Our customers build silicon sensor modules in clean rooms and join them with 25 µm aluminium wire.
We want to offer them an automatic wedge bonder that needs little attention.

1. Volume: 60 machines a year.
2. Work: ceramic substrates 102 x 72 x 0.5 mm, held with nothing on their top face; also jigs up to 450 x 150 mm and 10 kg. Bond surfaces lie 0.5 to 5 mm above the table.
3. Bonds anywhere in a field of 150 x 90 mm without reloading, with wires in any direction.
4. It finds the pads itself. The operator can also inspect finished bonds by eye, with the work in place.
5. Pads are 100 µm square, and the whole bond foot must lie on them.
6. Bond force set by program, from 0.2 to 1.7 N.
7. At least 1,000 wires an hour.
8. Takes standard wedges (1.585 mm shank, 25.4 mm long, 45 degree feed) and 50.8 mm wire spools (48.8 mm bore, 27.9 mm wide).
9. Site services: 230 V single phase, 600 W; vacuum by 6 mm hose; clean air at 2 bar by 4 mm hose.
10. Floor space 900 mm wide and 1,500 mm deep with everything that sticks out, except leads to other equipment; height 1,800 mm; mass 250 kg.
11. Clean room use: drives must not shed dirt onto the work.
12. Operators load by hand at an open machine. No powered motion may press a hand with more than 140 N. A stop within reach cuts all drives, leaves the computer running, and needs a deliberate restart.
13. Factory cost up to €40,000 a machine; tooling made only for this product up to €10,000 in total.
14. We are a machine builder with machining, welding, sheet metal and assembly. Outside firms offer casting, moulding, extrusion, printing, grinding, coating, optics and electronics.

---

**What one bond asks**

A 25 µm wire is pressed to a foot roughly 40 µm wide. On a 100 µm pad that leaves 30 µm to each side across the wire, and less along it, for all errors of camera, axes and tool. At 1,000 wires an hour each wire has 3.6 s. The tool presses with 1.7 N at most, but the table carries 10 kg, and a hand may be under the head.

**Turn the head, not the jig**

A wedge pulls its wire in one line, so either head or work must turn. A 10 kg jig of 450 x 150 mm has an inertia of 10 x (0.45² + 0.15²) / 12 = 0.19 kg m². The turning head, an estimated 0.9 kg at 35 mm, has 0.0011 kg m². The head turns.

The work could still slide in X and Y. It would then sweep 450 + 150 = 600 mm, drag its vacuum hose along, and change the moving mass with every jig. A moving head is always the same load, estimated at 15 kg in X. So the work stays still, and every axis moves the head.

Head axes and work table stand on one steel plate, 15 mm thick and ground on both faces. Four rubber isolators carry it on a welded frame of S235 tube, so shaking from the cabinet moves tool and work together. Only the plate and what stands on it need precision; the frame can be as welded.

**Lead and count in X and Y**

Linear motors with scales would be quicker, but the cost aim favours a servo and ball screw. At 150 mm/s a 2 mm lead needs 4,500 rpm, and a 60 W, 0.19 Nm motor is rated near 3,000. A 4 mm lead needs 2,250 rpm. A 1,000-line encoder gives 4,000 counts a turn, or 1 µm each.

The motor's full torque would push with 2π x 0.19 x 0.9 / 0.004 = 270 N, too much for a hand. Its card therefore limits the current to 0.6 A of the rated 2.1 A, which leaves 77 N. Rotor, coupling and screw turn with about 14 kg mm², which at this lead acts like another 35 kg beside the 15 kg. So X and Y start at 1 m/s², with 50 N, and the rest is left for friction. Each axis has two 15 mm profile rails with four blocks. Travel is 180 x 110 mm.

One milled bracket holds motor, coupling and a pair of angular contact bearings in line. X, Y and Z share it, which makes 180 a year from one set of fixtures.

**A vertical axis over open hands**

Z has a 2 mm lead and 31 mm of travel. Its 30 W motor could press with about 270 N, so its card limits the current to 0.38 A, or 103 N before losses. A brake would hold the head without power but adds mass. An extension spring does it instead: it pulls with 20 to 54 N and balances the 31 N head about 20 mm over the work.

The arm to the theta axis is 44 x 26 mm and reaches 158 mm beyond the carriage. At 2.1 N it bends by 2.1 x 158³ / (3 x 69,000 x 64,400) = 0.6 µm, or slightly more with its motor pocket.

**Turning about the wedge's foot**

Theta is a hollow sleeve in two thin 40 x 52 mm bearings, with 10 mm spacers ground as a pair to keep the preload. A hollow direct motor would suit, but a small servo beside the arm with a toothed belt costs less and leaves the bore free. The ratio 96:20 turns 0.065 Nm into 0.31 Nm. Reaching 720 degrees/s in 0.1 s takes 126 x 0.0011 = 0.14 Nm.

Range is 185 degrees either way. A fixed stop would allow less than one turn, so the stop is a vane that gives way to either side. A wedge 0.1 mm off the axis would move its foot by 0.2 mm in half a turn. Four screws therefore shift the whole head by up to 0.3 mm to true it.

**Pressing with 0.2 N through a 31 N head**

Guide friction would hide 0.2 N if Z made the force. The transducer therefore hangs on a light rocker, pivoted 42 mm behind the wedge. A spring gives 0.15 N at the wedge. A voice coil adds up to 2.5 N x 33 / 42 = 1.96 N, set by its current. The rocker leaves a contact at touchdown, which tells Z to stop.

The pivot lies 22 mm above the foot, clear of the work, so the foot slides 22 / 42 = 0.52 mm per mm of overtravel. Z goes on by only 0.04 mm, and X and Y take out the 21 µm.

**Sound and wire in the same 60 mm**

The titanium horn works at 100 kHz and is held by a 1 mm flange at a node. A hole at 45 degrees lets the wire pass through it. Two solenoids feed the wire clamp by 0.5 mm, and a short move of X and Y tears the wire.

A head that pulled directly on the spool would jerk the wire. A gear motor turns the spool whenever a sensor finds the slack loop short, and an air jet holds the loop. One PTFE tube then leads the wire down the theta axis.

**Seeing the pads**

The camera looks down through the sleeve, 8 mm ahead of the wedge. It needs no separate bridge, but the rear 8 mm of travel cannot be seen, so 102 mm remain. A ring focuses it on surfaces 0 to 6.5 mm above the table. A stereo microscope slides on a rail under the console.

**Sixty a year without dies**

The tooling limit rules out a mould or die for each shape. Most precision pieces are milled or turned from 6061 and stainless steel. Most covers are laser-cut and bent DC01, which asks for plain bends and open corners. The side doors are punched because each has 1,200 vent holes. The keyboard housing is printed in PA12 and painted. Motors, guides, screws, optics, supplies and the ultrasonic generator are bought.

**Leads that must follow the head**

A flat cable rolls in two clamped loops, one for X and one for Y. The head's two cables hang free for 235 mm and wrap round a drum; 210 mm are needed at 185 degrees. Pleated bellows cover the X and Y ways.

**Building and reaching it**

The frame is welded and coated with tower and console. Deck, X and Y axes and work table are built on a bench and slid in from the front. The column follows, then the theta axis with its finished bond head, then camera and cover. Cards come out at the rear and supplies behind two side doors.

**Check against the brief**

- Work: met. The plate is 508 x 180 mm and holds the substrate by vacuum; its eight pillars carry a 10 kg jig with 98 / 8 = 12 N each. Z takes the foot from 1 mm below the plate's top to 30 mm above it, which covers surfaces at 0.5 to 5 mm. Its groove suits only that substrate; other work needs a jig.
- Field: met, 180 x 102 mm with the camera's offset, in all directions. The vacuum groove holds the substrate with its rear edge 2 mm inside the reach of the camera's middle; 8 mm further back, its rear 6 mm would lie beyond.
- Finding pads: provided for by camera and vision card. The horn can stand in the view, so the control turns it to the rear while the camera looks; to be tested. Inspection: partly met. The front 34 mm of travel, and with them the front 6 mm of the substrate, lie beyond the microscope's focusing rack unless the boom is swung on its post, and the right 21 mm lie beyond the end of its slide unless it is shifted along the boom. A longer focusing rack must cover the field's front; its travel has to be worked out.
- Foot on the pad: to be tested. One count is 1 µm, but screw and camera errors come on top.
- Force: met by calculation, 0.15 to 2.1 N.
- Rate: estimated 2.5 to 3 s a wire; to be tested with the current limits under hand force.
- Wedges, spools and hoses: met. The horn's 1.6 mm hole takes the 1.585 mm shank, and a 48.6 mm hub the spool's 48.8 mm bore, with its 27.9 mm clamped under a cap. The unions fit 6 and 4 mm hose.
- Power: the current limits let the servos take 0.6 + 0.6 + 0.38 + 2.1 = 3.7 A at 36 V, or 132 W; the lamp takes 150 W and the monitor 25 W. That leaves 293 W for electronics and losses; to be measured.
- Space: met, about 780 mm wide, 1,300 mm deep and 1,600 mm high. Mass: an estimated 220 kg; to be weighed.
- Cleanliness: missed. The theta belt runs open above the work, where its dirt can fall. A guard with a floor must enclose it; its shape round drum, pinion and stop vane, with room to tension the belt, has to be worked out before the machine is tested for dirt. The Z guides are open at the front too. Sheet aprons on the Z carriage must cover them; how far these can hang down in front of the column, over the pleated cover of Y, has to be worked out as well. A bellows would not fold into the 4 mm left under the carriage.
- Hand force: met by calculation for a steady push. At their motors' rated current X, Y and Z would each push with about 270 N, which gives Z 270 + 54 - 31 = 293 N upward at the bottom of its stroke. The cards' current limits prevent this, reckoned without the screws' losses: 0.6 A of the rated 2.1 A gives X and Y 85 N each, or 121 N when both push at once. For Z, 0.38 A of 1.1 A gives 103 N, or 103 + 31 - 20 = 114 N downward at the top and 103 + 54 - 31 = 126 N upward at the bottom. All three at once could reach 175 N, so the motion card never moves Z together with X and Y, apart from the 21 µm at touchdown. Theta's limit of 2.1 A gives 0.82 Nm, or 22 N at the drum's 37 mm radius. The push and the blow at full speed must be measured. The gentler starts of X and Y, and a slower approach of Z if the blow asks for it, may cost rate.
- Stop: met. The button stands at the table's right end, 212 mm behind the console's front edge. A contactor cuts the drives, the computer stays on, and only a reset button restores them.
- Factory cost and tooling: not costed. A priced list of parts, labour and tooling must be held against €40,000 and €10,000 before release. Shared brackets, bought units, belt drive and the absence of dies and moulds serve them.
- Volume and shop: met for most pieces; the coiled springs and the hardening of the clamp jaws need suppliers beyond those named. Do you accept them?

The belt's guard, the aprons and the longer focusing rack are not in the model that follows. All three hold up its release.

design.py (build123d, millimetres) builds the pieces and their assembly, and ends with product, the parts list, where each made piece names the folder of its shop programs. Its other words: bodies: what moves as one, the first standing still; joins: how the copies of a body hold; joints: a tree, each at 0 in the pose drawn; holds_by: the pair that keeps a setting, or hand, or load; stops: copies that meet at the end of a range; couples: gears, screws, belts and cables; followers: pushed along until they touch; springs: their two ends; cables: drawn only; order: each copy with the way it comes from, and how far; show: about six seconds of the product at work; pushed: stays until it is moved on; slings: cloth or cord fast to two bodies; carries: the load of its use; yearly: how many are made in a year; spec: the ratings, loads, sizes and flows of such a product; drives: what moves each axis; tools: tool points with their payload; unit: two parts of one bought reducer or screw; tolerances: datums, sizes and fits that matter, by piece. Part 1 of 8:

FILE: design.py
"""Automatic fine-wire wedge bonder: a rotary bond head on an XY table over a fixed vacuum work table."""

import math
from functools import cache

from build123d import *


# ---------------------------------------------------------------- standards
PITCH = {1.6: 0.35, 2: 0.4, 2.5: 0.45, 3: 0.5, 4: 0.7, 5: 0.8, 6: 1, 8: 1.25, 10: 1.5, 12: 1.75}
CLEARANCE = {1.6: 1.8, 2: 2.4, 2.5: 2.9, 3: 3.4, 4: 4.5, 5: 5.5, 6: 6.6, 8: 9}
COUNTERBORE = {2: 4.3, 3: 6, 4: 8, 5: 9.5, 6: 11, 8: 14}
CAP_HEAD = {1.6: 3, 2: 3.8, 2.5: 4.5, 3: 5.5, 4: 7, 5: 8.5, 6: 10, 8: 13}
BUTTON_HEAD = {3: 5.7, 4: 7.6, 5: 9.5, 6: 10.5}
CLINCH_NUT = {3: (4.2, 6.3, 1.5), 4: (5.4, 7.9, 2), 5: (6.4, 8.7, 2), 6: (8.7, 11, 4)}  # hole, body, height
RIVET_NUT, RIVET_HEAD = {5: (7, 8.5), 6: (9, 10), 8: (11, 13)}, (13, 1.5)  # hole, length as set; the flat head of the M6
PANEL_NUT = {6: (8, 2), 10: (13, 2.5), 12: (15, 3), 16: (19, 3)}  # across flats, height
STUD_L, LOCK_WASHER_T, EARTH_NUT_H, TONGUE_T, TONGUE_NECK, TONGUE_L, TONGUE_BARREL = 10, 0.5, 3.2, 0.8, 5, 15, 4.7  # M4 earth points
CLAMP_GAP = 0.3  # a pair of bearings stands so far proud of its seat, so that the cap clamps it
DOWEL_SLOT = (0.04, 1)  # the second of two dowels far apart stands in a slot: its play across, and its room to either end
DOWEL_POSITION = 0.015  # two dowels close together go into round holes that are held to this position
CUT = Mode.SUBTRACT
CLIP_T, CLIP_W, CLIP_REACH = 0.8, 8, 4.5  # P-clips: strip, width, from the screw to the cable's side
FLAT_CLAMP, FLAT_CABLE = (12, 37, 5), (25, 2)
PLUG_W, WIDE_PLUG_W, PLUG_H = 14, 38, 14
UP, DOWN, LEFT, RIGHT, FRONT, REAR = (0, 0, 1), (0, 0, -1), (-1, 0, 0), (1, 0, 0), (0, -1, 0), (0, 1, 0)


def grid(us, vs):
    return [(u, v) for u in us for v in vs]


def both(v, about=0):
    return about - v, about + v


def row(count, pitch, about=0):
    return [about + (k - (count - 1) / 2) * pitch for k in range(count)]


def circle(count, radius, start=0, about=(0, 0)):
    turns = [math.radians(start + 360 * k / count) for k in range(count)]
    return [(about[0] + radius * math.cos(a), about[1] + radius * math.sin(a)) for a in turns]


# ---------------------------------------------------------------- cabinet
HALF = 360  # half the width of console and tower
DECK = 880
TUBE, TUBE_WALL = 40, 3
BEAM_H, BEAM_WALL = 100, 4
FRAME_X = 332  # middle of the posts
FRAME_IN, FRAME_OUT = FRAME_X - TUBE / 2, FRAME_X + TUBE / 2
FRAME_FRONT, FRAME_REAR, FRAME_BOTTOM, FRAME_TOP = -450, 286, 50, 825
FRAME_MID, FRAME_DEPTH = (FRAME_FRONT + FRAME_REAR) / 2, FRAME_REAR - FRAME_FRONT
POST_Y = (FRAME_FRONT + TUBE / 2, FRAME_REAR - TUBE / 2)
POST_H = FRAME_TOP - BEAM_H - FRAME_BOTTOM
CROSS_BEAM_Y, CROSS_RAIL_Y = (POST_Y[0], TUBE / 2, POST_Y[1]), both(298, FRAME_MID)
BRACKET_L, BRACKET_H, BRACKET_MITRE = 100, 90, 21
FOOT_PLATE_T = 10
PANEL_T, PANEL_RIM, PANEL_BOTTOM, PANEL_H = 1.5, 30, 52, 731
PANEL_HALF, PANEL_SCREW_Z = FRAME_IN - RIVET_HEAD[1], (170, 610)  # the panels stand clear of the posts, on the heads of their nuts
INLET_AT, INLET_SCREWS = (-180, -220), 44  # IEC 60320 C14 module
VACUUM_INLET_AT, AIR_INLET_AT, PANEL_EARTH_AT, FRAME_EARTH_AT, DECK_EARTH_AT = (-250, -220), (-250, -180), (-130, -260), (-270, -42), (-200, -40)
DOOR_EARTH_AT, FRONT_EARTH_AT, BACK_EARTH_AT = (0, -124.5), (0, -200), (-230, 20)  # flush studs under the coat
DOOR_W, DOOR_H, DOOR_T, DOOR_BOTTOM = 684, 675, 1.2, 55
KEEPER_T = 6
LATCH_Y, LATCH_Z, DOOR_SCREW_Z = 308, 565, 96
VENT_D, VENT_PITCH, VENT_COUNT = 8, (12, 11), (50, 8)
VENT_Z = (651, 396, 141)  # middles of the three bands
TRAY_W, TRAY_D, TRAY_T, TRAY_RIM = 610, 636, 2, 20
TRAY_Z = FRAME_BOTTOM + TUBE
TRAY_SCREWS = grid(both(250), both(298))
SUPPLIES = {"servo": (-170, 150, 215, 115, 50), "auxiliary": (-170, 0, 160, 97, 38), "logic": (-170, -140, 160, 97, 38)}  # x, y, length, width, height
SUPPLY_INSET = 30
TRANSFORMER_AT, CONTACTOR_AT, EARTH_AT = (150, 130), (150, -100), [(20, 250), (60, 250), (20, -200)]
CONTACTOR_SCREWS = [(-17, -30), (17, 30)]
DIN_RAIL_AT, DIN_RAIL, DIN_RAIL_SCREWS = (10, 50), (35, 150, 7.5, 1), grid([0], both(66))  # EN 60715 top-hat rail: width, length, height, thickness
TERMINAL, BREAKER, END_CLAMP, TERMINAL_COUNT = (80, 10, 50), (80, 18, 75), (44, 8, 35), 8  # length, width along the rail, height
RAIL_ROW = [END_CLAMP, TERMINAL, BREAKER, *[TERMINAL] * (TERMINAL_COUNT - 1), END_CLAMP]  # from the rear
ISOLATOR_Y, ISOLATOR_H = (-400, -60), 40
BASE_T, BASE_HALF, BASE_FRONT, BASE_REAR = 15, 350, -516, -4
DECK_WAYS, DECK_WAY_D = [(205, -440), (-315, -120)], 30  # cable ways through the base plate
X_LOOP_Y, DECK_CLAMP_X, DECK_CLIP_AT = -49.5, 50, (-90, -20)  # where the cables of the X axis are held

# ---------------------------------------------------------------- console, about its lower front edge
CONSOLE_FRONT, CONSOLE_D, CONSOLE_H, CONSOLE_T, FLOOR_T = -660, 140, 54, 2, 6
CONSOLE_RIM = 20  # stiffens the strip behind the keys
CHEEK_T, CHEEK_RIM, CHEEK_REAR_H = 1.5, 8, 99
KEYBOARD_X, KEYBOARD_D, KEYBOARD_BOTTOM, KEYBOARD_WALL = (-148, 227), 130, 27, 3
KEY_WELL_X, KEY_WELL_Z, KEY_SLOPE = (-28, 221), 38, 6
KEY_PITCH, KEY_ROWS, KEYPAD_T, KEYPAD_SUNK = 19, 5, 4, 2
KEYPADS = {"function": (39, 6), "number": (175, 4)}  # middle, columns
KEYPAD_Y = 62
KEYBOARD_SCREWS = grid((-138, 116), (52, 120))
TRACKBALL_AT, TRACKBALL_KEY_AT, CUP_AT, CUP_D = (-91, 68), (-56, 27), (-200, 68), 44
TRACKBALL_SCREWS = grid(both(20), [0])
PAD_X, PAD_Y, PAD_SIZE, PAD_LAP = 291, 55, (112, 78, 1), 4
RESET_AT = (-305, 22)  # switches the drives on again after a stop

# ---------------------------------------------------------------- microscope stand, about the middle of its carriage's face
STAND_RAIL_X, STAND_RAIL_Y, STAND_RAIL_L, STAND_SPACER_W, STAND_SPACER_T = 40, -640, 580, 30, 14
STAND_X = -139
STAND_RANGE = (-14, 372)
STAND_FOOT_T, STAND_BOSS_H, POST_SUNK = 16, 10, 8
STAND_POST_Y, STAND_POST_D, STAND_POST_L = -85, 30, 390
COLLAR_Z, COLLAR_H, STAND_BLOCK_H, RING_Z, RING_H, STOP_RING_D = 201, 24, 52, 289, 20, 40
BOOM_Y, BOOM_D, BOOM_L, BOOM_END, BOOM_Z = -35, 25, 280, 48, 28
SCOPE_X, SCOPE_Y, SCOPE_D, SCOPE_NOSE, SCOPE_DISTANCE, SCOPE_RACK = -206, 100, 76, 50, 287, 100  # stereo microscope: working distance and focusing travel
END_CAP_D, END_CAP_T = 32, 5
STAND_LOCK_AT, STAND_LOCK_L = (52, -8.5), 30
RAIL_STOP_L, RAIL_STOP_H, RAIL_STOP_HALF, RAIL_STOP_PAD, RAIL_STOP_SCREWS = 30, 24, 14, 20, grid(both(8), [19])

# ---------------------------------------------------------------- tower, about the foot of its face
TOWER_D, TOWER_H, TOWER_R, SHELL_T, SHELL_SKIRT = 290, 485, 25, 1.5, (CHEEK_REAR_H + 1, 120)
FACE_T, TOWER_FRAME_T, FACE_INSET, MODULE_GAP = 2, 3, 5, 1.2
FACE_SCREWS = grid(both(343), (14, 225)) + grid((-340, 0, 340), [467])
NAME_PLATE_X, NAME_PLATE_Z, NAME_PLATE_T, PLATE_SCREWS = (140, 337), (251, 317), 1, grid((147, 330), (258, 310))
MODULE_TOP = 454
MODULES = {"power": (-334, -210, 257), "blank": (-201, -81, 257), "video": (-72, 38, 257), "signal": (47, 130, 257), "drive": (141, 339, 323)}  # left, right, bottom
MODULE_SCREWS = {"power": [(-300, 432), (-312, 290), (-244, 280)], "blank": grid((-175, -117), (280, 432)), "video": [(0, 430), (-41, 340), (-20, 282)],
                 "signal": grid((67, 105), (304, 328, 405, 430)), "drive": []}
BNC_AT = {"power": [(-318, 343)], "video": [(-7, 310)], "signal": [(91, 344)], "face": [(265, 168)]}
ROUND_AT = {"power": [(-300, 380)], "signal": [(88, 387)], "face": [(325, 47), (325, 88)]}
PILOT_THREAD, BNC_THREAD, ROUND_THREAD, SOCKET_PITCH = 6, 10, 16, 0.75
PILOT_LAMP_AT, SOCKET_SCREWS, SOCKET_FLANGE_T = (-235, 437), 27, 1.5
D_SUB = {25: (53, 47, 39), 37: (69.3, 63.5, 55.4)}  # DIN 41652: flange, hole centres, shell
D_SUB_REAR, D_SUB_REAR_W, D_SUB_REAR_L, D_SUB_PLAY = {25: 41.3, 37: 57.7}, 10.7, 3.6, 0.7  # DIN 41652: the rear shell, which passes through the face
D_SUB_AT = {25: [(297, 162), (325, 162)], 37: [(193, 60), (219, 62), (245, 66), (271, 66), (297, 58)]}
LOCK_POST_H, LOCK_POST_FLATS, HOOD_EAR_Z = 5, 4.75, 14
BAY_AT, BAY, BEZEL = (241, 408), (146, 41.3), (149, 42.5)  # 5.25-inch half-height bay
BAY_SCREWS, BAY_TRAY_SCREWS = grid(both(69.85, BAY_AT[0]), (50, 129.4)), grid(both(50, BAY_AT[0]), [366])
REAR_FRAME_Y, REAR_SPACER_L = 265.5, 20
GRIP_AT, GRIP, GRIP_Y, GRIP_FLANGE_T = (-30, 462), (76, 24), (235, 292), 4  # for the leads of the units on top
GRIP_SCREWS, GRIP_LEADS = grid(both(47, GRIP_AT[0]), [GRIP_AT[1]]), list(zip(row(6, 10, GRIP_AT[0]), (5, 5, 4, 6, 6, 5)))  # place, diameter
REAR_SCREWS = grid(both(335), (-30, 215, 455))
CAGE_Z, CAGE_HALF, CAGE_H = 167, 224, 132  # 19-inch 3U subrack
BACKPLANE_T, BACKPLANE_SCREWS = 3, grid(both(155), both(59, CAGE_Z))
LOW_PLUGS, HIGH_PLUGS, WIDE_PLUGS = grid((-200, -110, -90, 20, 40, 60, 140, 100), [CAGE_Z - 52]), grid(row(14, 26, -30), [CAGE_Z + 48]), grid(row(7, 16, 96), [CAGE_Z])
CAGE_SCREWS, RETAINER_SCREWS = grid(both(232.5), both(28.6, CAGE_Z)), grid(both(232.5), [CAGE_Z])
CARD, CARD_LED, CARD_X, CARD_PROUD = (160, 100, 1.6), (8, 80), row(8, 50.8), 2.4  # Eurocard
# DIN 41612: the card's edge stands 13 mm from the backplane, and the socket's nose goes 6 mm into the plug's shroud
CARD_GAP, CARD_PLUG, CARD_PLUG_H, CARD_SOCKET_H, CARD_NOSE = 13, 7.5, 11.1, 11.5, (85, 8.5, 6.5)
CARD_PLUG_PEGS, CAGE_D = grid([CARD[0] - 2.76], both(44.45, CARD[1] / 2)), CARD[0] + CARD_GAP - CARD_PROUD
CARD_PLUG_PINS = grid(row(2, 5.08, CARD[0] - 7.84), row(16, 5.08, CARD[1] / 2 - 1.27))
DRIVER_AT, SINK, SINK_BASE, SINK_FINS = (80, 45), (44, 60, 20), 6, 7  # behind the X and Y drivers
SINK_SCREWS = grid([0], both(23))
FAN_AT, FAN, FAN_HOLES = grid(both(95), [350]), 120, 105
MONITOR_X, LIGHT_X, GENERATOR_X, BEACON_AT = 225, 17, -211, (40, 240)
GENERATOR_KNOBS, GENERATOR_LEAN = (-72, -24, 40, 86), 8
LIGHT_PORT, LIGHT_KNOB = (-9, 66), (52, 64)

# ---------------------------------------------------------------- work table, about the middle of its footprint
TABLE_X, TABLE_Y = 4, -440
TABLE_L, TABLE_W = 504, 180
BAR_W, BAR_H, PILLAR_D, PILLAR_H = 30, 12, 20, 56
TABLE_SHIM = (140, 16, 3)  # ground to suit: they level the work plate to the XY plane and set its height
BAR_Y = (TABLE_W - BAR_W) / 2
PILLAR_X, BAR_SCREWS = row(4, 152), grid(row(3, 152), [7])
SUBFRAME_Z, SUBFRAME_T, SUBFRAME_PADS, WORK_PLATE_T = BAR_H + PILLAR_H, 24, 8, 10
WORK_TOP = SUBFRAME_Z + SUBFRAME_T + WORK_PLATE_T
WORK_PLATE_SCREWS = grid((-232, -60, 60, 232), both(45))
JIG_HOLES = grid(both(143), both(39)) + grid(row(4, 42), both(65))
VACUUM_AT, VACUUM_Z = (25, -20), 13
COUPON_AT, COUPON = (-13, 11), (102, 72, 0.5)  # its rear edge lies within the camera's reach
STOP_PLATE_T, STOP_AT = 5, (-8, 39)
STOP_PLATE_SCREWS = [(-BAR_Y, BAR_H / 2), (-BAR_Y, SUBFRAME_Z + 8), (62, SUBFRAME_Z + 8)]

# ---------------------------------------------------------------- guides: rail width, rail height, hole pitch, thread, block length, width, height, gap, hole spacing along and across
GUIDE_12 = (12, 8, 25, 3, 35, 27, 13, 3, 15, 20)  # MGN12C
GUIDE_15 = (15, 15, 60, 4, 62, 34, 28, 4.3, 26, 26)  # HGH15CA
GUIDE_25 = (23, 22, 60, 6, 84, 48, 40, 5.5, 35, 35)  # HGH25CA
RAIL_SEAT = {3: 4.5, 4: 9.7, 6: 13}  # height of the screw's seat over the rail's foot
SLOT_DEPTH, SHOULDER_W, SHOULDER_H = 3, 4, 2  # rails lie in slots or against a shoulder, and blocks against a shoulder

# ---------------------------------------------------------------- screw drive, along x from the motor's face
AXIS_H = 21
BRACKET_LEN, BRACKET_HALF, BRACKET_TOP, BEARING_CAP_T, BEARING_CAP_HALF = 64, 30, 20, 6, 18
FIXED_BEARING_X = (50, 57)
BRACKET_FEET, BRACKET_SUNK, BRACKET_DOWELS = grid((10, 44), both(24)), 7, grid([27], both(24))
MOTOR_SCREWS, BEARING_CAP_SCREWS = circle(4, 23, 45), grid(both(11), both(11))  # the cap's screws stand close round the outer ring
MOTOR_SIZE, MOTOR_FLANGE_T, SHAFT_D, COUPLING_X, COUPLING_L = 40, 5, 6, 11, 26
NUT_FLANGE_T, NUT_SCREWS = 8, grid(both(13.9), both(8))
NUT_BRACKET_T, NUT_BRACKET_TOP, NUT_BRACKET_SCREW = 16, 25, 20
XY_LEAD, Z_LEAD = 4, 2

# ---------------------------------------------------------------- X axis, about the deck under its screw
HEAD_X, X_AXIS_Y = -72, -180
X_RANGE, Y_RANGE, Z_RANGE, THETA_RANGE = (-60, 120), (-105, 5), (-26, 5), (-185, 185)
X_LEFT, X_RIGHT, X_BASE_HALF, X_BASE_H, X_FLOOR, X_CHANNEL = -245, 191, 92, 28, 7, 40
X_RAIL_Y, X_RAIL_L, X_BLOCK_X = 70, 420, 52
X_MID, X_RAIL_Z = (X_LEFT + X_RIGHT) / 2, X_BASE_H - SLOT_DEPTH
X_BASE_SCREWS, X_BASE_DOWELS = grid((-120, 20, 160), both(33)), grid(both(140), [-20])
X_MOTOR_X, X_NUT_X = -225, 14
END_PLATE_T, X_END_HALF, X_END_H = 10, 112, 70
X_END_SCREWS, X_CORNER_SCREWS, BUFFER_RISE = grid(both(55), [13]), grid(both(97), [48]), 21.5
X_BELLOWS, Y_BELLOWS, REAR_BELLOWS = (109, 2, 70, 9), (83, 25, 60, 7), (79, 25, 81, 12)  # half width, bottom, top, depth of a pleat
REGULATOR_AT = (-258, -29)
REGULATOR_SCREWS = grid([X_LEFT - END_PLATE_T / 2], both(18, REGULATOR_AT[1]))
SWITCH_SCREW, SWITCH_H = -6, 5

# ---------------------------------------------------------------- Y axis, about the middle of the saddle's underside
SADDLE_X, SADDLE_HALF, SADDLE_T = (-83, 113), 150, 23
SADDLE_Z, SADDLE_FLOOR = X_RAIL_Z + GUIDE_15[6], SADDLE_T - SLOT_DEPTH
BELLOWS_PLATE_T, BELLOWS_REBATE, BELLOWS_SCREWS = 2, 9, grid(both(45), [4.5])
Y_RAIL_X, Y_RAIL_L, Y_BLOCK_Y = 52, 290, (11, 94)
REAR_BELLOWS_L = SADDLE_HALF - Y_BLOCK_Y[1] - GUIDE_15[4] / 2  # it closes the gap behind the slide, over motor and coupling
Y_MOTOR_Y, Y_NUT_Y = 91, 9
Y_END_HALF, Y_END_Z, Y_END_SCREWS = 83, (2, 61), grid(both(38), [10])
DUCT_X = 92
DUCT_POSTS, DUCT_POST_H, DUCT_Y, DUCT_T = grid([DUCT_X], (-45, 115)), 40, (-90, 150), 1.5
DUCT_SLOT_Y, DUCT_CLAMP_Y, X_CLAMP_X, MOTOR_CLIP_AT = 102, 55, 72, (66, 50)  # the flat cable's way, and the clip of the Y motor's lead
FLAT_CLAMP_SCREWS = grid([0], both(15))

# ---------------------------------------------------------------- column and Z axis, about the foot of the column's face
COLUMN_Y, COLUMN_Z = -25, 91  # from the saddle
SLIDE_HALF, SLIDE_Y, SLIDE_T, SLIDE_LEG, SLIDE_CHANNEL = 70, (-17, SADDLE_HALF - REAR_BELLOWS_L - COLUMN_Y), 17, 18, 35
SLIDE_LEGS = (Y_BLOCK_Y[0] - GUIDE_15[4] / 2 - COLUMN_Y, SLIDE_Y[1])
LOOP_ARM_Y, LOOP_ARM_Z, LOOP_ARM_T, LOOP_CLAMP_Y = (108, 128), (-36, -11), 2, 120
LOOP_ARM_SCREWS = grid(both(6, sum(LOOP_ARM_Y) / 2), [-18])
SKIRT_T, SKIRT_Z, SKIRT_SCREWS = 1.5, (-66, -30), grid((60, 90), [-36])  # closes the slide's left side between its blocks
COLUMN_FOOT_T, COLUMN_FOOT_Y = 8, (-15, 167)
COLUMN_FOOT_SCREWS, COLUMN_FOOT_DOWELS = grid(both(60), (2, 82, 142)), [(-25, -8), (20, 140)]
COLUMN_HALF, COLUMN_T, COLUMN_H = 52, 12, 159
WEB_X, WEB_T, WEB_SCREW_Z, WEB_SCREW_Y = 45, 10, (30, 120), (40, 95)
COLUMN_SCREWS = grid(both(42), [COLUMN_T / 2])
Z_RAIL_X, Z_RAIL_L, Z_RAIL_Z, Z_BLOCK_Z = 28, 110, 57, (47.5, 84)
Z_MOTOR_Z, Z_NUT_Z, Z_NUT_FLANGE_T, Z_NUT_SCREWS = 132, 53, 5, grid(both(14.5), [0])
NUT_ARM_Z, NUT_ARM_SCREWS = (36, 48), grid(both(7), [42])
CARRIAGE_HALF, CARRIAGE_Y, CARRIAGE_Z = 42, (-25, -GUIDE_12[6]), (30, 103)
RIB_BACK_SCREWS, RIB_TOP_SCREWS, ARM_SCREWS = grid([0], (64, 92)), grid([0], (-50, -80)), grid(both(9), [-19])
ARM_DOWELS, FLANGE_DOWEL, DOWEL_DEPTH = grid(both(17.5), [-19]), [(-12, 27)], 6.5
SPRING_Y, ANCHOR_H, LIFT_SPRING = -6.5, 10, (1.4, 11, 40, 68)  # wire, outside, coils, free length
TOP_BUFFER_Y = -34
THETA_Y, ARM_HALF, ARM_T, NOSE_D = -183, 22, 26, 86
ARM_Z = CARRIAGE_Z[1]
THETA_MOTOR_AT, THETA_MOTOR_D, THETA_MOTOR_L, MOTOR_PLATE_T = (46, -57), 28, 52, 5
MOTOR_PLATE_SCREWS, THETA_MOTOR_SCREWS = grid([15], both(12, THETA_MOTOR_AT[1])), circle(3, 11, 60)
HOME_SWITCH_AT, LAMP_STUD_Z = (18, -135), 113
RIB_T, RIB_CLIP_AT = 10, (-48, 76)
# the de-spooler turns the spool whenever the sensor finds the loop of slack wire short
SPOOL_AT, SPOOL_MOTOR, SPOOL_MOTOR_SCREWS = (-65, 116), (16, 28, 2), grid(both(12), [0])  # diameter, length, flange
SPOOL_SHAFT, SPOOL_HUB, SPOOL_FLANGE, SPOOL_CAP_T = (3, 10), (12, 6), (54, 3), 5
SPOOL_W, SPOOL_BORE = 27.9, 48.8  # ASTM F72 two-inch spool
SPOOL_SEAT_Z = SPOOL_HUB[1] + SPOOL_FLANGE[1]
SPOOL_HOLDER_L = SPOOL_SEAT_Z + SPOOL_W - CLAMP_GAP
SLACK_SENSOR_AT, SENSOR_SCREWS, SENSOR_FOOT_T = (-115, 116), grid(both(11), [0]), 4
# about the sensor's foot: an air jet holds the slack loop down a flat pocket under a clear cover, and across the sensor's beam
LOOP_GUIDE_HALF, LOOP_GUIDE_Y, LOOP_GUIDE_Z, LOOP_COVER_T, LOOP_SCREWS = 20, (-14, 32), (20, 26.5), 3, grid(both(16), [9.5])
LOOP_HALF, LOOP_GAP, LOOP_MOUTH_Y, BEAM_AT, JET_AT, JET_W = 12, 1, (16, 21), (0, 4), (0, 27), 2.2
AIR_HOSE_D, HOSE_CLIP_AT, VALVE_INLET = 4, (-38, 155), (12, 7)
TUBE_POST_AT, TUBE_POST_L, TUBE_CLIP_D = (-15, -135), 15, 2
LAMPS = {"left": ((-105, -32, 113), (-67, -32, 73)), "right": ((88, -55, 84), (72, -10, 40))}  # rear and front of each lens, from the theta axis
LAMP_ELBOWS = {"left": (-72, -22, 146), "right": (85, 18, 124)}
CAMERA_OFFSET, CAMERA_ARM_T, LENS_TOP, CAMERA = 8, 16, 74, (44, 30, 70)
CAMERA_Y, CAMERA_ARM_HALF, CAMERA_FOOT_HALF = THETA_Y - CAMERA_OFFSET, 13, 33
CAMERA_ARM_SCREWS, CAMERA_ARM_DOWELS = grid(both(16), [COLUMN_T / 2]), grid(both(27), [COLUMN_T / 2])  # in the arm's foot, under the cover
LENS_D, LENS_SPIGOT_D, LENS_SCREW_Z = 27, 16, COLUMN_H + 6
# the ring under the lens tube lifts it to the height of the work, and the lens screw locks it
FOCUS_RANGE, FOCUS_PITCH, FOCUS_RING_H = (-0.5, 6), 0.5, 4.5
LENS_SHOULDER = FOCUS_RING_H - FOCUS_RANGE[0]
PORT_Z, PORT_POST_Y, PORT_POST_H, PORT_END_D = 12, -38, 28, 12
COVER_HALF, COVER_T, COVER_TOP, COVER_LIP = 72, 1.5, 206, 168
COVER_BREAK, COVER_SLOPE, COVER_R, COVER_BACK = 93, 30, 105, 87
COVER_SCREWS = grid((18, 129), [-COLUMN_FOOT_T / 2])
LINK_PLATE_SCREWS, LINK_AT, LINK_PLATE_T, LINK_SOCKET_H = grid((36, 52), [-COLUMN_FOOT_T / 2]), (102, 18), 6, 7

# ---------------------------------------------------------------- theta axis and bond head, about the wedge tip
TIP_Z = -14  # from the column's foot
HOUSING_TOP = ARM_Z + ARM_T - TIP_Z
STACK_TOP = HOUSING_TOP + CLAMP_GAP
THETA_BEARING, THETA_BEARING_Z = (40, 52, 7), (STACK_TOP - 24, STACK_TOP - 7)  # 71808, a matched pair with light preload
THETA_SPACER_L = THETA_BEARING_Z[1] - THETA_BEARING_Z[0] - THETA_BEARING[2]
CAP_RING_SCREWS, CAP_RING_T = circle(6, 35, 30), 5
SLEEVE_BORE, SPIGOT_D, RING_D = 30, 36, 74
FLANGE_Z, DRUM_Z, PULLEY_Z, SLEEVE_Z = 66, 76, 92, 105
RING_TOP, NECK_R = 113, RING_D / 2 - 3
STOP_PIN_Z, STOP_PIN_D, STOP_PIN_L, STOP_PIN_R = 109, 4, 20, 49  # the home switch sees it at 157 degrees, and it meets the vane at either end
VANE_Y, VANE_W, VANE_NOSE, VANE_TAIL, VANE_LEVER, VANE_H, VANE_BORE = 68, 4, 26, 12, 11, 10, 4.1  # the vane gives way to either side, so that theta turns more than once round
PIN_CORNER = Vector(STOP_PIN_D / 2, 0.2 * STOP_PIN_D - STOP_PIN_R).rotate(Axis.Z, THETA_RANGE[1]) - Vector(0, VANE_Y)
VANE_SWING = math.degrees(math.atan(PIN_CORNER.X / PIN_CORNER.Y) + math.asin(VANE_W / 2 / PIN_CORNER.length))
VANE_STOP = Vector(VANE_W / 2 + STOP_PIN_D / 2, VANE_LEVER).rotate(Axis.Z, -VANE_SWING)
VANE_DOWELS = grid(both(VANE_STOP.X), [THETA_Y + VANE_Y + VANE_STOP.Y])
PULLEY_TEETH, PINION_TEETH, TOOTH_MODULE, TOOTH_SHIFT = 96, 20, 0.8, -1.5  # for a T2.5 belt; involute gaps
PULLEY_D, PINION_D, BELT_Z, BELT_W, BELT_T = TOOTH_MODULE * (PULLEY_TEETH + 2 + 2 * TOOTH_SHIFT), 15.4, 93, 10, 1.3
DRUM_SCREWS, FLANGE_SCREWS = circle(4, 27, 61), [(-21, -24), (27, 17), (20, -25)]
HEAD_BRACKET_X = (-32, -22)
HEAD_BRACKET_SCREWS, COIL_HOLDER_SCREWS = grid([-27], (-1, 11)), grid((7, 19), [23.5])
HEAD_BRACKET_DOWELS, COIL_HOLDER_DOWELS = grid([-27], (-9, 19)), grid((7.5, 19), [18.5])
# four screws in the drum shift the whole head by its pilot until the wedge's foot stands on the theta axis; then the flange screws lock it
CENTRING, CENTRING_Z, CENTRING_SCREW_L, PILOT_H = 0.3, 80, 10, 8
PILOT_R = SPIGOT_D / 2 - CENTRING
WEDGE_D, WEDGE_L, HORN_Z, PIVOT_Y, BARREL_D = 1.585, 25.4, 22, 42, 11
HORN_Y, PIEZO_L, BACK_MASS_L, PIEZO_BORE = (-3.3, 51), 8, 5, 5  # one and a half waves at 100 kHz, with nodes at y = 10, 34 and 56
NODE_Y, NODE_FLANGE_D, NODE_FLANGE_T = 34, 21, 1  # the transducer is held at this node alone
NODE_SCREWS, NODE_DOWELS = circle(4, 8.5, 45), circle(2, 8.5)
ROCKER_Y, ROCKER_ARM_Y, ROCKER_HUB_X, ROCKER_HALF, ROCKER_BORE = (NODE_Y + NODE_FLANGE_T / 2, 49), 45, -20.5, 10, 13
ROCKER_LIFT, OVERTRAVEL = 4.5, 0.04  # degrees to its stop: 3.4 mm at the wedge, where Z needs 2.7 mm to stop from full speed; how far Z goes on after the contact has opened
PIVOT_BOSS, PIVOT_SCREW_L, PIVOT_PLAY = (5.6, 0.5), 20, 0.02  # the boss bears on the inner ring alone; the shoulder is f9, and retaining compound fills its play in the rings
COIL_HOLDER_Y, COIL_SEAT_Y, COIL_AT = (21, 31), 26, (11.5, 55)
VOICE_COIL_D, MAGNET_L = 19, 15
CONTACT_AT, FORCE_SPRING_AT, ROCKER_STOP_AT = grid((6.5, 13.5, 19.5), [38.5])
ROCKER_STOP_Y = PIVOT_Y + (ROCKER_Y[1] - PIVOT_Y) / math.cos(math.radians(ROCKER_LIFT)) + (ROCKER_STOP_AT[1] + CAP_HEAD[2] / 2 - HORN_Z) * math.tan(math.radians(ROCKER_LIFT))
# springs: wire, outside, coils, free length, fitted length
FORCE_SPRING, JAW_SPRING = (0.25, 3.8, 9, 11, 7), (0.4, 3.4, 10, 14.5, 9)
PIVOT_SPRING, KNUCKLE_SPRING = (0.6, 5.6, 4, 11.5, 8), (0.4, 4.2, 3, 7, 4)  # 9 N on the rocker's bearings and 5 N on the jaw's knuckle leave them no play
GUIDE_TUBE_D, GUIDE_TUBE_Y = 1.6, 29
TUBE_EYE_D, TUBE_EYE_L, TUBE_EYE_END, TUBE_EYE_TURN = 4, 19, 2, 135
WIRE_D, WIRE_ANGLE, FEED = 0.025, 45, 0.5
SOLENOID_X, SOLENOID_T, SOLENOID_D = -14.5, (8, 22), 13  # t: across the wire, s: along it
MOUNT_S, MOUNT_SCREWS, CARRIER_S, YOKE_S = (29, 34), grid([31.5], (0.5, 29.5)), 23.5, (55, 58)
CARRIER_X, TAIL_SCREW_AT = -17.5, (15, -10)
FEED_RAIL, FEED_BLOCK, FEED_BLOCK_THREAD = (20, 5, 3.6), (16, 12, 6), 1.5  # length, width, height; depth of the block's M2 threads: size 5 miniature guide
FEED_RAIL_AT, FEED_BLOCK_AT = (18.5, 32), (19.5, 32)
FEED_RAIL_SCREWS, FEED_BLOCK_SCREWS, WING_T = grid(both(7.5), [0]), grid([0], both(4)), 4.7
JAW_Y, JAW_IN, JAW_OUT, JAW_GAP, JAW_PIVOT_Z = (2, 8), 3.5, 5.5, WIRE_D, 41.5
JAW_MID, JAW_PIVOT_BORE, KNUCKLE_L, JAW_OPEN = sum(JAW_Y) / 2, 3.03, 8, 0.5
JAW_FACE_Z = (3, 6.5)
ANVIL_AT, ANVIL_L, ANVIL_PROUD = (4.6, 4.6), 3, 0.3  # the wire is clamped on this screw's tip, which is turned into line with the wedge's feed hole
JAW_SCREWS, JAW_SOLENOID_Z, JAW_SPRING_Z = grid([JAW_MID], (25, 31)), 14.5, 35.3
JAW_SOLENOID_L, ARMATURE_D = 10, 6
JAW_STROKE = (JAW_PIVOT_Z - JAW_SOLENOID_Z + ARMATURE_D / 2) * math.radians(JAW_OPEN)  # the armature closes on the solenoid's case
HEAD_BOARD, HEAD_BOARD_AT, HEAD_BOARD_SCREWS, BOARD_SPACER_L = (34, 40, 1.6), (17, 40), [(6, 55), (28, 32)], 10
HEAD_PLUGS = {"harness": (-3, 15.5), "ultrasound": (-3, -15.5), "piezo": (-12.5, 1), "force": (-12.5, 7.5), "feed 1": (12.5, 7), "feed 2": (12.5, 0.5), "contact": (12.5, -6), "jaw": (12.5, -14)}

# ---------------------------------------------------------------- where the groups stand
CONSOLE_AT = Pos(0, CONSOLE_FRONT, FRAME_TOP)
KEY_PLANE = Pos(0, 0, KEY_WELL_Z) * Rot(KEY_SLOPE, 0, 0)
STAND_RAIL_AT = Pos(STAND_RAIL_X, STAND_RAIL_Y, FRAME_TOP - STAND_SPACER_T) * Rot(180, 0, 0)
STAND_AT = Pos(STAND_X, STAND_RAIL_Y, FRAME_TOP - STAND_SPACER_T - GUIDE_25[6])
STAND_BLOCK_AT = STAND_AT * Pos(0, STAND_POST_Y, COLLAR_Z + COLLAR_H)
TRAY_AT = Pos(0, FRAME_MID, TRAY_Z)
TOWER_AT = Pos(0, 0, DECK)
TABLE_AT = Pos(TABLE_X, TABLE_Y, DECK + TABLE_SHIM[2])
X_AT = Pos(0, X_AXIS_Y, DECK)
SADDLE_AT = X_AT * Pos(HEAD_X, 0, SADDLE_Z)
COLUMN_AT = SADDLE_AT * Pos(0, COLUMN_Y, COLUMN_Z)
TIP_AT = COLUMN_AT * Pos(0, THETA_Y, TIP_Z)
WIRE = Location(Plane((0, 0, 0), x_dir=(0, math.cos(math.radians(WIRE_ANGLE)), math.sin(math.radians(WIRE_ANGLE))), z_dir=RIGHT))  # x: s, y: t, z: the head's x
X_DRIVE = Pos(X_MOTOR_X, 0, X_FLOOR + AXIS_H)
Y_DRIVE = Pos(0, Y_MOTOR_Y, SADDLE_FLOOR + AXIS_H) * Rot(0, 0, -90)
Z_DRIVE = Location(Plane((0, COLUMN_T + AXIS_H, Z_MOTOR_Z), x_dir=DOWN, z_dir=REAR))
DRIVES = [X_AT * X_DRIVE, SADDLE_AT * Y_DRIVE, COLUMN_AT * Z_DRIVE]
NUTS = [DRIVES[0] * Pos(HEAD_X + X_NUT_X - X_MOTOR_X, 0, 0), DRIVES[1] * Pos(Y_MOTOR_Y - Y_NUT_Y, 0, 0)]
X_NUT_MID, Y_NUT_MID = X_NUT_X + NUT_FLANGE_T + NUT_BRACKET_T / 2, Y_NUT_Y - NUT_FLANGE_T - NUT_BRACKET_T / 2
X_SWITCHES = [Pos(HEAD_X + X_NUT_MID + end, 15, X_FLOOR) for end in X_RANGE]
Y_SWITCHES = [Pos(-15, Y_NUT_MID + end, SADDLE_FLOOR) * Rot(0, 0, 90) for end in Y_RANGE]
Z_SWITCH = Location(Plane((21, COLUMN_T, 50), x_dir=DOWN, z_dir=REAR))
HOME_SWITCH = Location(Plane((*HOME_SWITCH_AT, ARM_Z), x_dir=FRONT, z_dir=DOWN))
SADDLE_CLAMPS = [Pos(X_CLAMP_X, X_LOOP_Y - X_AXIS_Y, 0) * Rot(180, 0, 0), Pos(DUCT_X, DUCT_CLAMP_Y, SADDLE_T) * Rot(0, 0, 90)]
LOOP_CLAMP = Pos(DUCT_X, LOOP_CLAMP_Y, LOOP_ARM_Z[0]) * Rot(180, 0, 90)
HEAD_CLIP = Location(Plane((0, RING_D / 2, (FLANGE_Z + DRUM_Z) / 2), x_dir=LEFT, z_dir=REAR))
TUBE_EYE_AT = Rot(0, 0, TUBE_EYE_TURN) * Location(Plane((-TUBE_EYE_END, 0, CENTRING_Z), x_dir=UP, z_dir=RIGHT))
RIB_CLIP = Location(Plane((-RIB_T / 2, *RIB_CLIP_AT), x_dir=DOWN, z_dir=LEFT))
MOTOR_CLIP = Location(Plane((MOTOR_CLIP_AT[0], -END_PLATE_T, MOTOR_CLIP_AT[1]), x_dir=UP, z_dir=FRONT))
SENSOR_FOOT = Location(Plane((-ARM_HALF, *SLACK_SENSOR_AT), x_dir=FRONT, z_dir=LEFT))
X_RAILS = [Pos(X_MID, y, X_RAIL_Z) for y in both(X_RAIL_Y)]
X_BLOCKS = [Pos(x, y, -GUIDE_15[6]) for x, y in grid(both(X_BLOCK_X), both(X_RAIL_Y))]
Y_RAILS = [Pos(x, 0, SADDLE_FLOOR) * Rot(0, 0, 90) for x in both(Y_RAIL_X)]
Y_BLOCKS = [Pos(x, y - COLUMN_Y, SADDLE_FLOOR - COLUMN_Z) * Rot(0, 0, 90) for x, y in grid(both(Y_RAIL_X), Y_BLOCK_Y)]
Z_RAILS = [Location(Plane((x, 0, Z_RAIL_Z), x_dir=UP, z_dir=FRONT)) for x in both(Z_RAIL_X)]
Z_BLOCKS = [Location(Plane((x, 0, z), x_dir=UP, z_dir=FRONT)) for x, z in grid(both(Z_RAIL_X), Z_BLOCK_Z)]
DOORS = [Location(Plane((side * (FRAME_OUT + KEEPER_T + DOOR_T), FRAME_MID, DOOR_BOTTOM + DOOR_H / 2), x_dir=(0, -side, 0), z_dir=(-side, 0, 0))) for side in (1, -1)]
PANELS = [Location(Plane((0, y, PANEL_BOTTOM + PANEL_H / 2), x_dir=(-way, 0, 0), z_dir=(0, way, 0))) for y, way in ((FRAME_FRONT, 1), (FRAME_REAR, -1))]


# ---------------------------------------------------------------- seats: places on a face, z pointing out of it
def seat(point, out):
    return Location(Plane(point, z_dir=out))


def top(pattern, z):
    return [Pos(x, y, z) for x, y in pattern]


def under(pattern, z):
    return [seat((x, y, z), DOWN) for x, y in pattern]


def left(pattern, x):
    return [seat((x, y, z), LEFT) for y, z in pattern]


def right(pattern, x):
    return [seat((x, y, z), RIGHT) for y, z in pattern]


def front(pattern, y):
    return [seat((x, y, z), FRONT) for x, z in pattern]


def rear(pattern, y):
    return [seat((x, y, z), REAR) for x, z in pattern]


def moved(pattern, to):
    return [(u + to[0], v + to[1]) for u, v in pattern]


def within(frames, places):
    return [frame * place for frame in (frames if isinstance(frames, list) else [frames]) for place in places]


def raised(places, height):
    return within(places, [Pos(0, 0, height)])


def rail_holes(guide, length):
    return grid(row(int((length - 20) // guide[2]) + 1, guide[2]), [0])


def block_holes(guide):
    return grid(both(guide[8] / 2), both(guide[9] / 2))


def d_sub_screws(pins):
    return [(x, z + end) for x, z in D_SUB_AT[pins] for end in both(D_SUB[pins][1] / 2)]


def socket_screws():
    return [(x, z + end) for x, z in ROUND_AT["face"] for end in both(SOCKET_SCREWS / 2)]


def supply_screws(name):
    return grid(both(SUPPLIES[name][2] / 2 - SUPPLY_INSET), [0])


def keypad_screws(name):
    return grid(both((KEYPADS[name][1] - 1) * KEY_PITCH / 2), [0])


# ---------------------------------------------------------------- features, added to the piece that is being built
SKETCH_PLANE = {"z": (Plane.XY, 1), "x": (Plane.YZ, 1), "y": (Plane.XZ, -1)}


def outline(points, plane=Plane.XY):
    """A polygon; a third number rounds that corner."""
    with BuildSketch(plane) as sketch:
        Polygon(*[p[:2] for p in points], align=None)
        for p in points:
            if len(p) > 2 and p[2]:
                fillet(sketch.vertices().sort_by_distance((p[0], p[1], 0))[0], p[2])
    return sketch.sketch


def prism(points, axis, start, end, mode=Mode.ADD):
    plane, sign = SKETCH_PLANE[axis]
    extrude(outline(points, plane.offset(sign * start)), end - start, dir=plane.z_dir * sign, mode=mode)


def corners(u, v, r=0):
    return [(u[0], v[0], r), (u[1], v[0], r), (u[1], v[1], r), (u[0], v[1], r)]


def block(x, y, z, r=0, along="z", mode=Mode.ADD):
    """A box between pairs of faces; r rounds the edges that run along one axis."""
    x, y, z = sorted(x), sorted(y), sorted(z)
    if r:
        u, v, w = {"z": (x, y, z), "x": (y, z, x), "y": (x, z, y)}[along]
        prism(corners(u, v, r), along, *w, mode=mode)
    else:
        with Locations((x[0], y[0], z[0])):
            Box(x[1] - x[0], y[1] - y[0], z[1] - z[0], align=Align.MIN, mode=mode)


def boss(seats, d, height):
    with Locations(*seats):
        Cylinder(d / 2, height, align=(Align.CENTER, Align.CENTER, Align.MIN))


def turned(profile, axis="z", mode=Mode.ADD):
    """Revolves a profile of (radius, place along the axis)."""
    plane, about = {"z": (Plane.XZ, Axis.Z), "y": (Plane.XY, Axis.Y), "x": (Plane((0, 0, 0), x_dir=REAR, z_dir=DOWN), Axis.X)}[axis]
    revolve(outline(profile, plane), about, mode=mode)


def drill(seats, d, depth):
    with Locations(*seats):
        Hole(d / 2, depth)


def tap(seats, m, depth, through=False):
    """A thread at its major diameter; a blind one has two pitches of core hole under it."""
    drill(seats, m, depth)
    if not through:
        drill(seats, m - PITCH[m], depth + 2 * PITCH[m])


def clear(seats, m, depth, sunk=0):
    drill(seats, CLEARANCE[m], depth)
    if sunk:
        drill(seats, COUNTERBORE[m], sunk)


def bore(seats, d, depth, lead=0.5):
    """A hole with a lead-in of 45 degrees."""
    drill(seats, d, depth)
    with Locations(*seats):
        Cone(d / 2, d / 2 + lead, lead, align=(Align.CENTER, Align.CENTER, Align.MAX), mode=CUT)


def hole_and_slot(seats, d, depth):
    """For two dowels: an H7 hole places the piece, and a slot that points at the hole keeps it from turning."""
    (hole, slot), (play, room) = seats, DOWEL_SLOT
    bore([hole], d, depth)
    with BuildSketch(Plane(slot.position, x_dir=hole.position - slot.position, z_dir=slot.z_axis.direction)) as plan:
        SlotCenterToCenter(2 * room, d + play)
    extrude(plan.sketch, -depth, mode=CUT)


def countersink(seats, m, depth):
    bore(seats, CLEARANCE[m], depth, (2.24 * m - CLEARANCE[m]) / 2)


def band(path, t):
    """The section of a bent strip: its outer face runs along the path, which turns left, and the metal lies to the left."""
    ways = [(Vector(b[:2]) - Vector(a[:2])).normalized() for a, b in zip(path, path[1:])]
    inner = []
    for p, a, b in zip(path, [ways[0]] + ways, ways + [ways[-1]]):
        shift = Vector(-a.Y - b.Y, a.X + b.X) * (t / (1 + a.dot(b)))
        inner.append((p[0] + shift.X, p[1] + shift.Y, p[2] - t if len(p) > 2 else 0))
    return list(path) + inner[::-1]


def flange(a, b, t, height):
    """Bends the sheet's edge from a to b (anticlockwise, on z = 0) up by 90 degrees, on a radius of one thickness."""
    along = Vector(b) - Vector(a)
    plane = Plane(a, x_dir=(along.Y, -along.X, 0), z_dir=-along)
    extrude(outline(band([(-t, 0), (2 * t, 0, 2 * t), (2 * t, height)], t), plane), along.length, dir=along)


def pan(width, height, t, rim, holes=()):
    flat = [p[:2] for p in corners(both(width / 2 - 2 * t), both(height / 2 - 2 * t))]
    for a, b in zip(flat, flat[1:] + flat[:1]):
        flange(a, b, t, rim)
    extrude(Face(Wire.make_polygon(flat), holes), t, dir=UP, clean=False)


def box_tube(x, y, z, wall, along):
    block(x, y, z, 2 * wall, along)
    block(*[v if name == along else (v[0] + wall, v[1] - wall) for name, v in zip("xyz", (x, y, z))], wall, along, CUT)


def hexagon(across_flats, z0, z1, mode=Mode.ADD):
    prism(circle(6, across_flats / math.sqrt(3)), "z", z0, z1, mode)


ORIGIN = [(0, 0)]


# ================================================================ cabinet
@cache
def make_post():
    with BuildPart() as post:
        box_tube(both(TUBE / 2), both(TUBE / 2), (0, POST_H), TUBE_WALL, "z")
        drill(left(grid([0], [z - FRAME_BOTTOM for z in PANEL_SCREW_Z]), -TUBE / 2), RIVET_NUT[6][0], TUBE_WALL)
    return post.part

@cache
def make_side_beam():
    with BuildPart() as beam:
        box_tube(both(TUBE / 2), both(FRAME_DEPTH / 2), both(BEAM_H / 2), BEAM_WALL, "y")
        drill(top(grid([0], [y - FRAME_MID for y in ISOLATOR_Y]), BEAM_H / 2), RIVET_NUT[8][0], BEAM_WALL)
    return beam.part


@cache
def make_cross_beam():
    with BuildPart() as beam:
        box_tube(both(FRAME_IN), both(TUBE / 2), both(TUBE / 2), TUBE_WALL, "x")
        drill(top({(x, 0) for x, _ in TRAY_SCREWS}, TUBE / 2), RIVET_NUT[5][0], TUBE_WALL)
    return beam.part


@cache
def make_side_rail():
    with BuildPart() as rail:
        box_tube(both(TUBE / 2), both(FRAME_DEPTH / 2 - TUBE), both(TUBE / 2), TUBE_WALL, "y")
        drill(under(ORIGIN, -TUBE / 2), 6.5, TUBE_WALL)  # vent for welding
    return rail.part


@cache
def make_console_bracket():
    with BuildPart() as bracket:
        box_tube(both(TUBE / 2), both(BRACKET_L / 2), (-2 * BRACKET_H, 0), TUBE_WALL, "z")
        split(bisect_by=Plane((0, 0, -BRACKET_H), z_dir=(0, math.tan(math.radians(BRACKET_MITRE)), 1)))
    return bracket.part


@cache
def make_beam_cap():
    with BuildPart() as cap:
        block(both(TUBE / 2 - 2), both(BEAM_H / 2 - 2), (0, TOWER_FRAME_T), 6)
    return cap.part


@cache
def make_foot_plate():
    with BuildPart() as plate:
        block(both(TUBE / 2 + 4), both(TUBE / 2 + 4), (0, FOOT_PLATE_T), 6)
        tap(top(ORIGIN, FOOT_PLATE_T), 12, FOOT_PLATE_T, True)
    return plate.part


@cache
def make_door_keeper():
    with BuildPart() as keeper:
        block(both(30), both(14), (0, KEEPER_T), 3)
        tap(top(ORIGIN, KEEPER_T), 6, KEEPER_T, True)
    return keeper.part


def vent_holes():
    """Three staggered bands, about the middle of the door."""
    (dx, dz), (columns, rows) = VENT_PITCH, VENT_COUNT
    return [(x + (k % 2 - 0.5) * dx / 2, z) for middle in VENT_Z for k, z in enumerate(row(rows, dz, middle - DOOR_BOTTOM - DOOR_H / 2)) for x in row(columns, dx)]


def door_holes(z):
    return grid(both(LATCH_Y), [z - DOOR_BOTTOM - DOOR_H / 2])


@cache
def make_side_door():
    holes = [(VENT_D, p) for p in vent_holes()] + [(CLEARANCE[6], p) for p in door_holes(LATCH_Z) + door_holes(DOOR_SCREW_Z)] + [(4, DOOR_EARTH_AT)]
    with BuildPart() as door:
        pan(DOOR_W, DOOR_H, DOOR_T, KEEPER_T + DOOR_T, [Wire.make_circle(d / 2, Plane((x, y, 0))) for d, (x, y) in holes])
    return door.part


def cabinet_panel():
    pan(2 * PANEL_HALF, PANEL_H, PANEL_T, PANEL_RIM)
    screws = grid([z - PANEL_BOTTOM - PANEL_H / 2 for z in PANEL_SCREW_Z], [TUBE / 2])
    clear(left(screws, -PANEL_HALF) + right(screws, PANEL_HALF), 6, PANEL_T)


@cache
def make_front_panel():
    with BuildPart() as panel:
        cabinet_panel()
        drill(under([FRONT_EARTH_AT], 0), 4, PANEL_T)
    return panel.part


@cache
def make_rear_panel():
    x, y = INLET_AT
    with BuildPart() as panel:
        cabinet_panel()
        block(both(15, x), both(31, y), (0, PANEL_T), 2, mode=CUT)
        drill(under(grid(both(INLET_SCREWS / 2, x), [y]), 0), CLINCH_NUT[3][0], PANEL_T)
        drill(under([VACUUM_INLET_AT, AIR_INLET_AT], 0), 12.3, PANEL_T)
        clear(under([PANEL_EARTH_AT], 0), 4, PANEL_T)
    return panel.part


def tray_holes():
    return [(x + u, y + v) for name, (x, y, *_) in SUPPLIES.items() for u, v in supply_screws(name)] + [(CONTACTOR_AT[0] + u, CONTACTOR_AT[1] + v) for u, v in CONTACTOR_SCREWS]


@cache
def make_floor_tray():
    with BuildPart() as tray:
        pan(TRAY_W, TRAY_D, TRAY_T, TRAY_RIM)
        clear(under(TRAY_SCREWS, 0), 5, TRAY_T)
        clear(under(tray_holes(), 0), 4, TRAY_T)
        clear(under([TRANSFORMER_AT], 0), 8, TRAY_T)
        clear(under(EARTH_AT + moved(DIN_RAIL_SCREWS, DIN_RAIL_AT), 0), 4, TRAY_T)
    return tray.part


def bar_screws():
    return [(x, y + middle) for x, y in BAR_SCREWS for middle in both(BAR_Y)]


@cache
def make_base_plate():
    """The machine's datum, ground flat on both faces."""
    with BuildPart() as plate:
        block(both(BASE_HALF), (BASE_FRONT, BASE_REAR), (-BASE_T, 0), 3)
        countersink(top(grid(both(FRAME_X), ISOLATOR_Y), 0), 8, BASE_T)
        tap(top([(x, y + X_AXIS_Y) for x, y in X_BASE_SCREWS], 0), 6, BASE_T, True)
        clear(top([(x + TABLE_X, y + TABLE_Y) for x, y in bar_screws()], 0), 5, BASE_T)
        drill(top(DECK_WAYS, 0), DECK_WAY_D, BASE_T)
        tap(top([DECK_EARTH_AT], 0), 4, BASE_T, True)
        tap(top(moved(FLAT_CLAMP_SCREWS, (DECK_CLAMP_X, X_LOOP_Y)) + [DECK_CLIP_AT], 0), 3, 7)
        drill(top([(x, y + X_AXIS_Y) for x, y in X_BASE_DOWELS], 0), 8, BASE_T)  # H7
    return plate.part


# ================================================================ console
def cheek():
    """From the tower (x = 0) to the console's front, under the deck's edge (y = 0)."""
    bend, length = 2 * CHEEK_T, -CONSOLE_FRONT
    flat = [(0, bend - CHEEK_REAR_H), (length - bend, bend - CONSOLE_H), (length - bend, -bend), (0, -bend)]
    with BuildPart() as part:
        prism(flat, "z", 0, CHEEK_T)
        for a, b in zip(flat, flat[1:]):
            flange(a, b, CHEEK_T, CHEEK_RIM)
    return part.part


@cache
def make_right_cheek():
    return cheek()


@cache
def make_left_cheek():
    with BuildPart() as part:
        add(cheek())
        mirror(about=Plane.YZ, mode=Mode.REPLACE)
    return part.part


@cache
def make_console():
    with BuildPart() as console:
        prism(band([(CONSOLE_D, CONSOLE_H - CONSOLE_RIM), (CONSOLE_D, CONSOLE_H, 2 * CONSOLE_T), (0, CONSOLE_H, 2 * CONSOLE_T), (0, 0)], CONSOLE_T), "x", *both(FRAME_OUT))
        block((KEYBOARD_X[0] - 0.5, KEYBOARD_X[1] + 0.5), (0, KEYBOARD_D + 0.5), (KEYBOARD_BOTTOM - 0.5, CONSOLE_H), mode=CUT)
        drill(top([CUP_AT], CONSOLE_H), CUP_D + 0.3, CONSOLE_T)
        drill(front([RESET_AT], 0), ROUND_THREAD + 0.3, CONSOLE_T)
        for x in both(PAD_X):
            block(both(PAD_SIZE[0] / 2, x), both(PAD_SIZE[1] / 2, PAD_Y), (CONSOLE_H - CONSOLE_T, CONSOLE_H), 2, mode=CUT)
    return console.part


def stand_rail_screws():
    return [(STAND_RAIL_X + x, STAND_RAIL_Y - CONSOLE_FRONT) for x, _ in rail_holes(GUIDE_25, STAND_RAIL_L)]
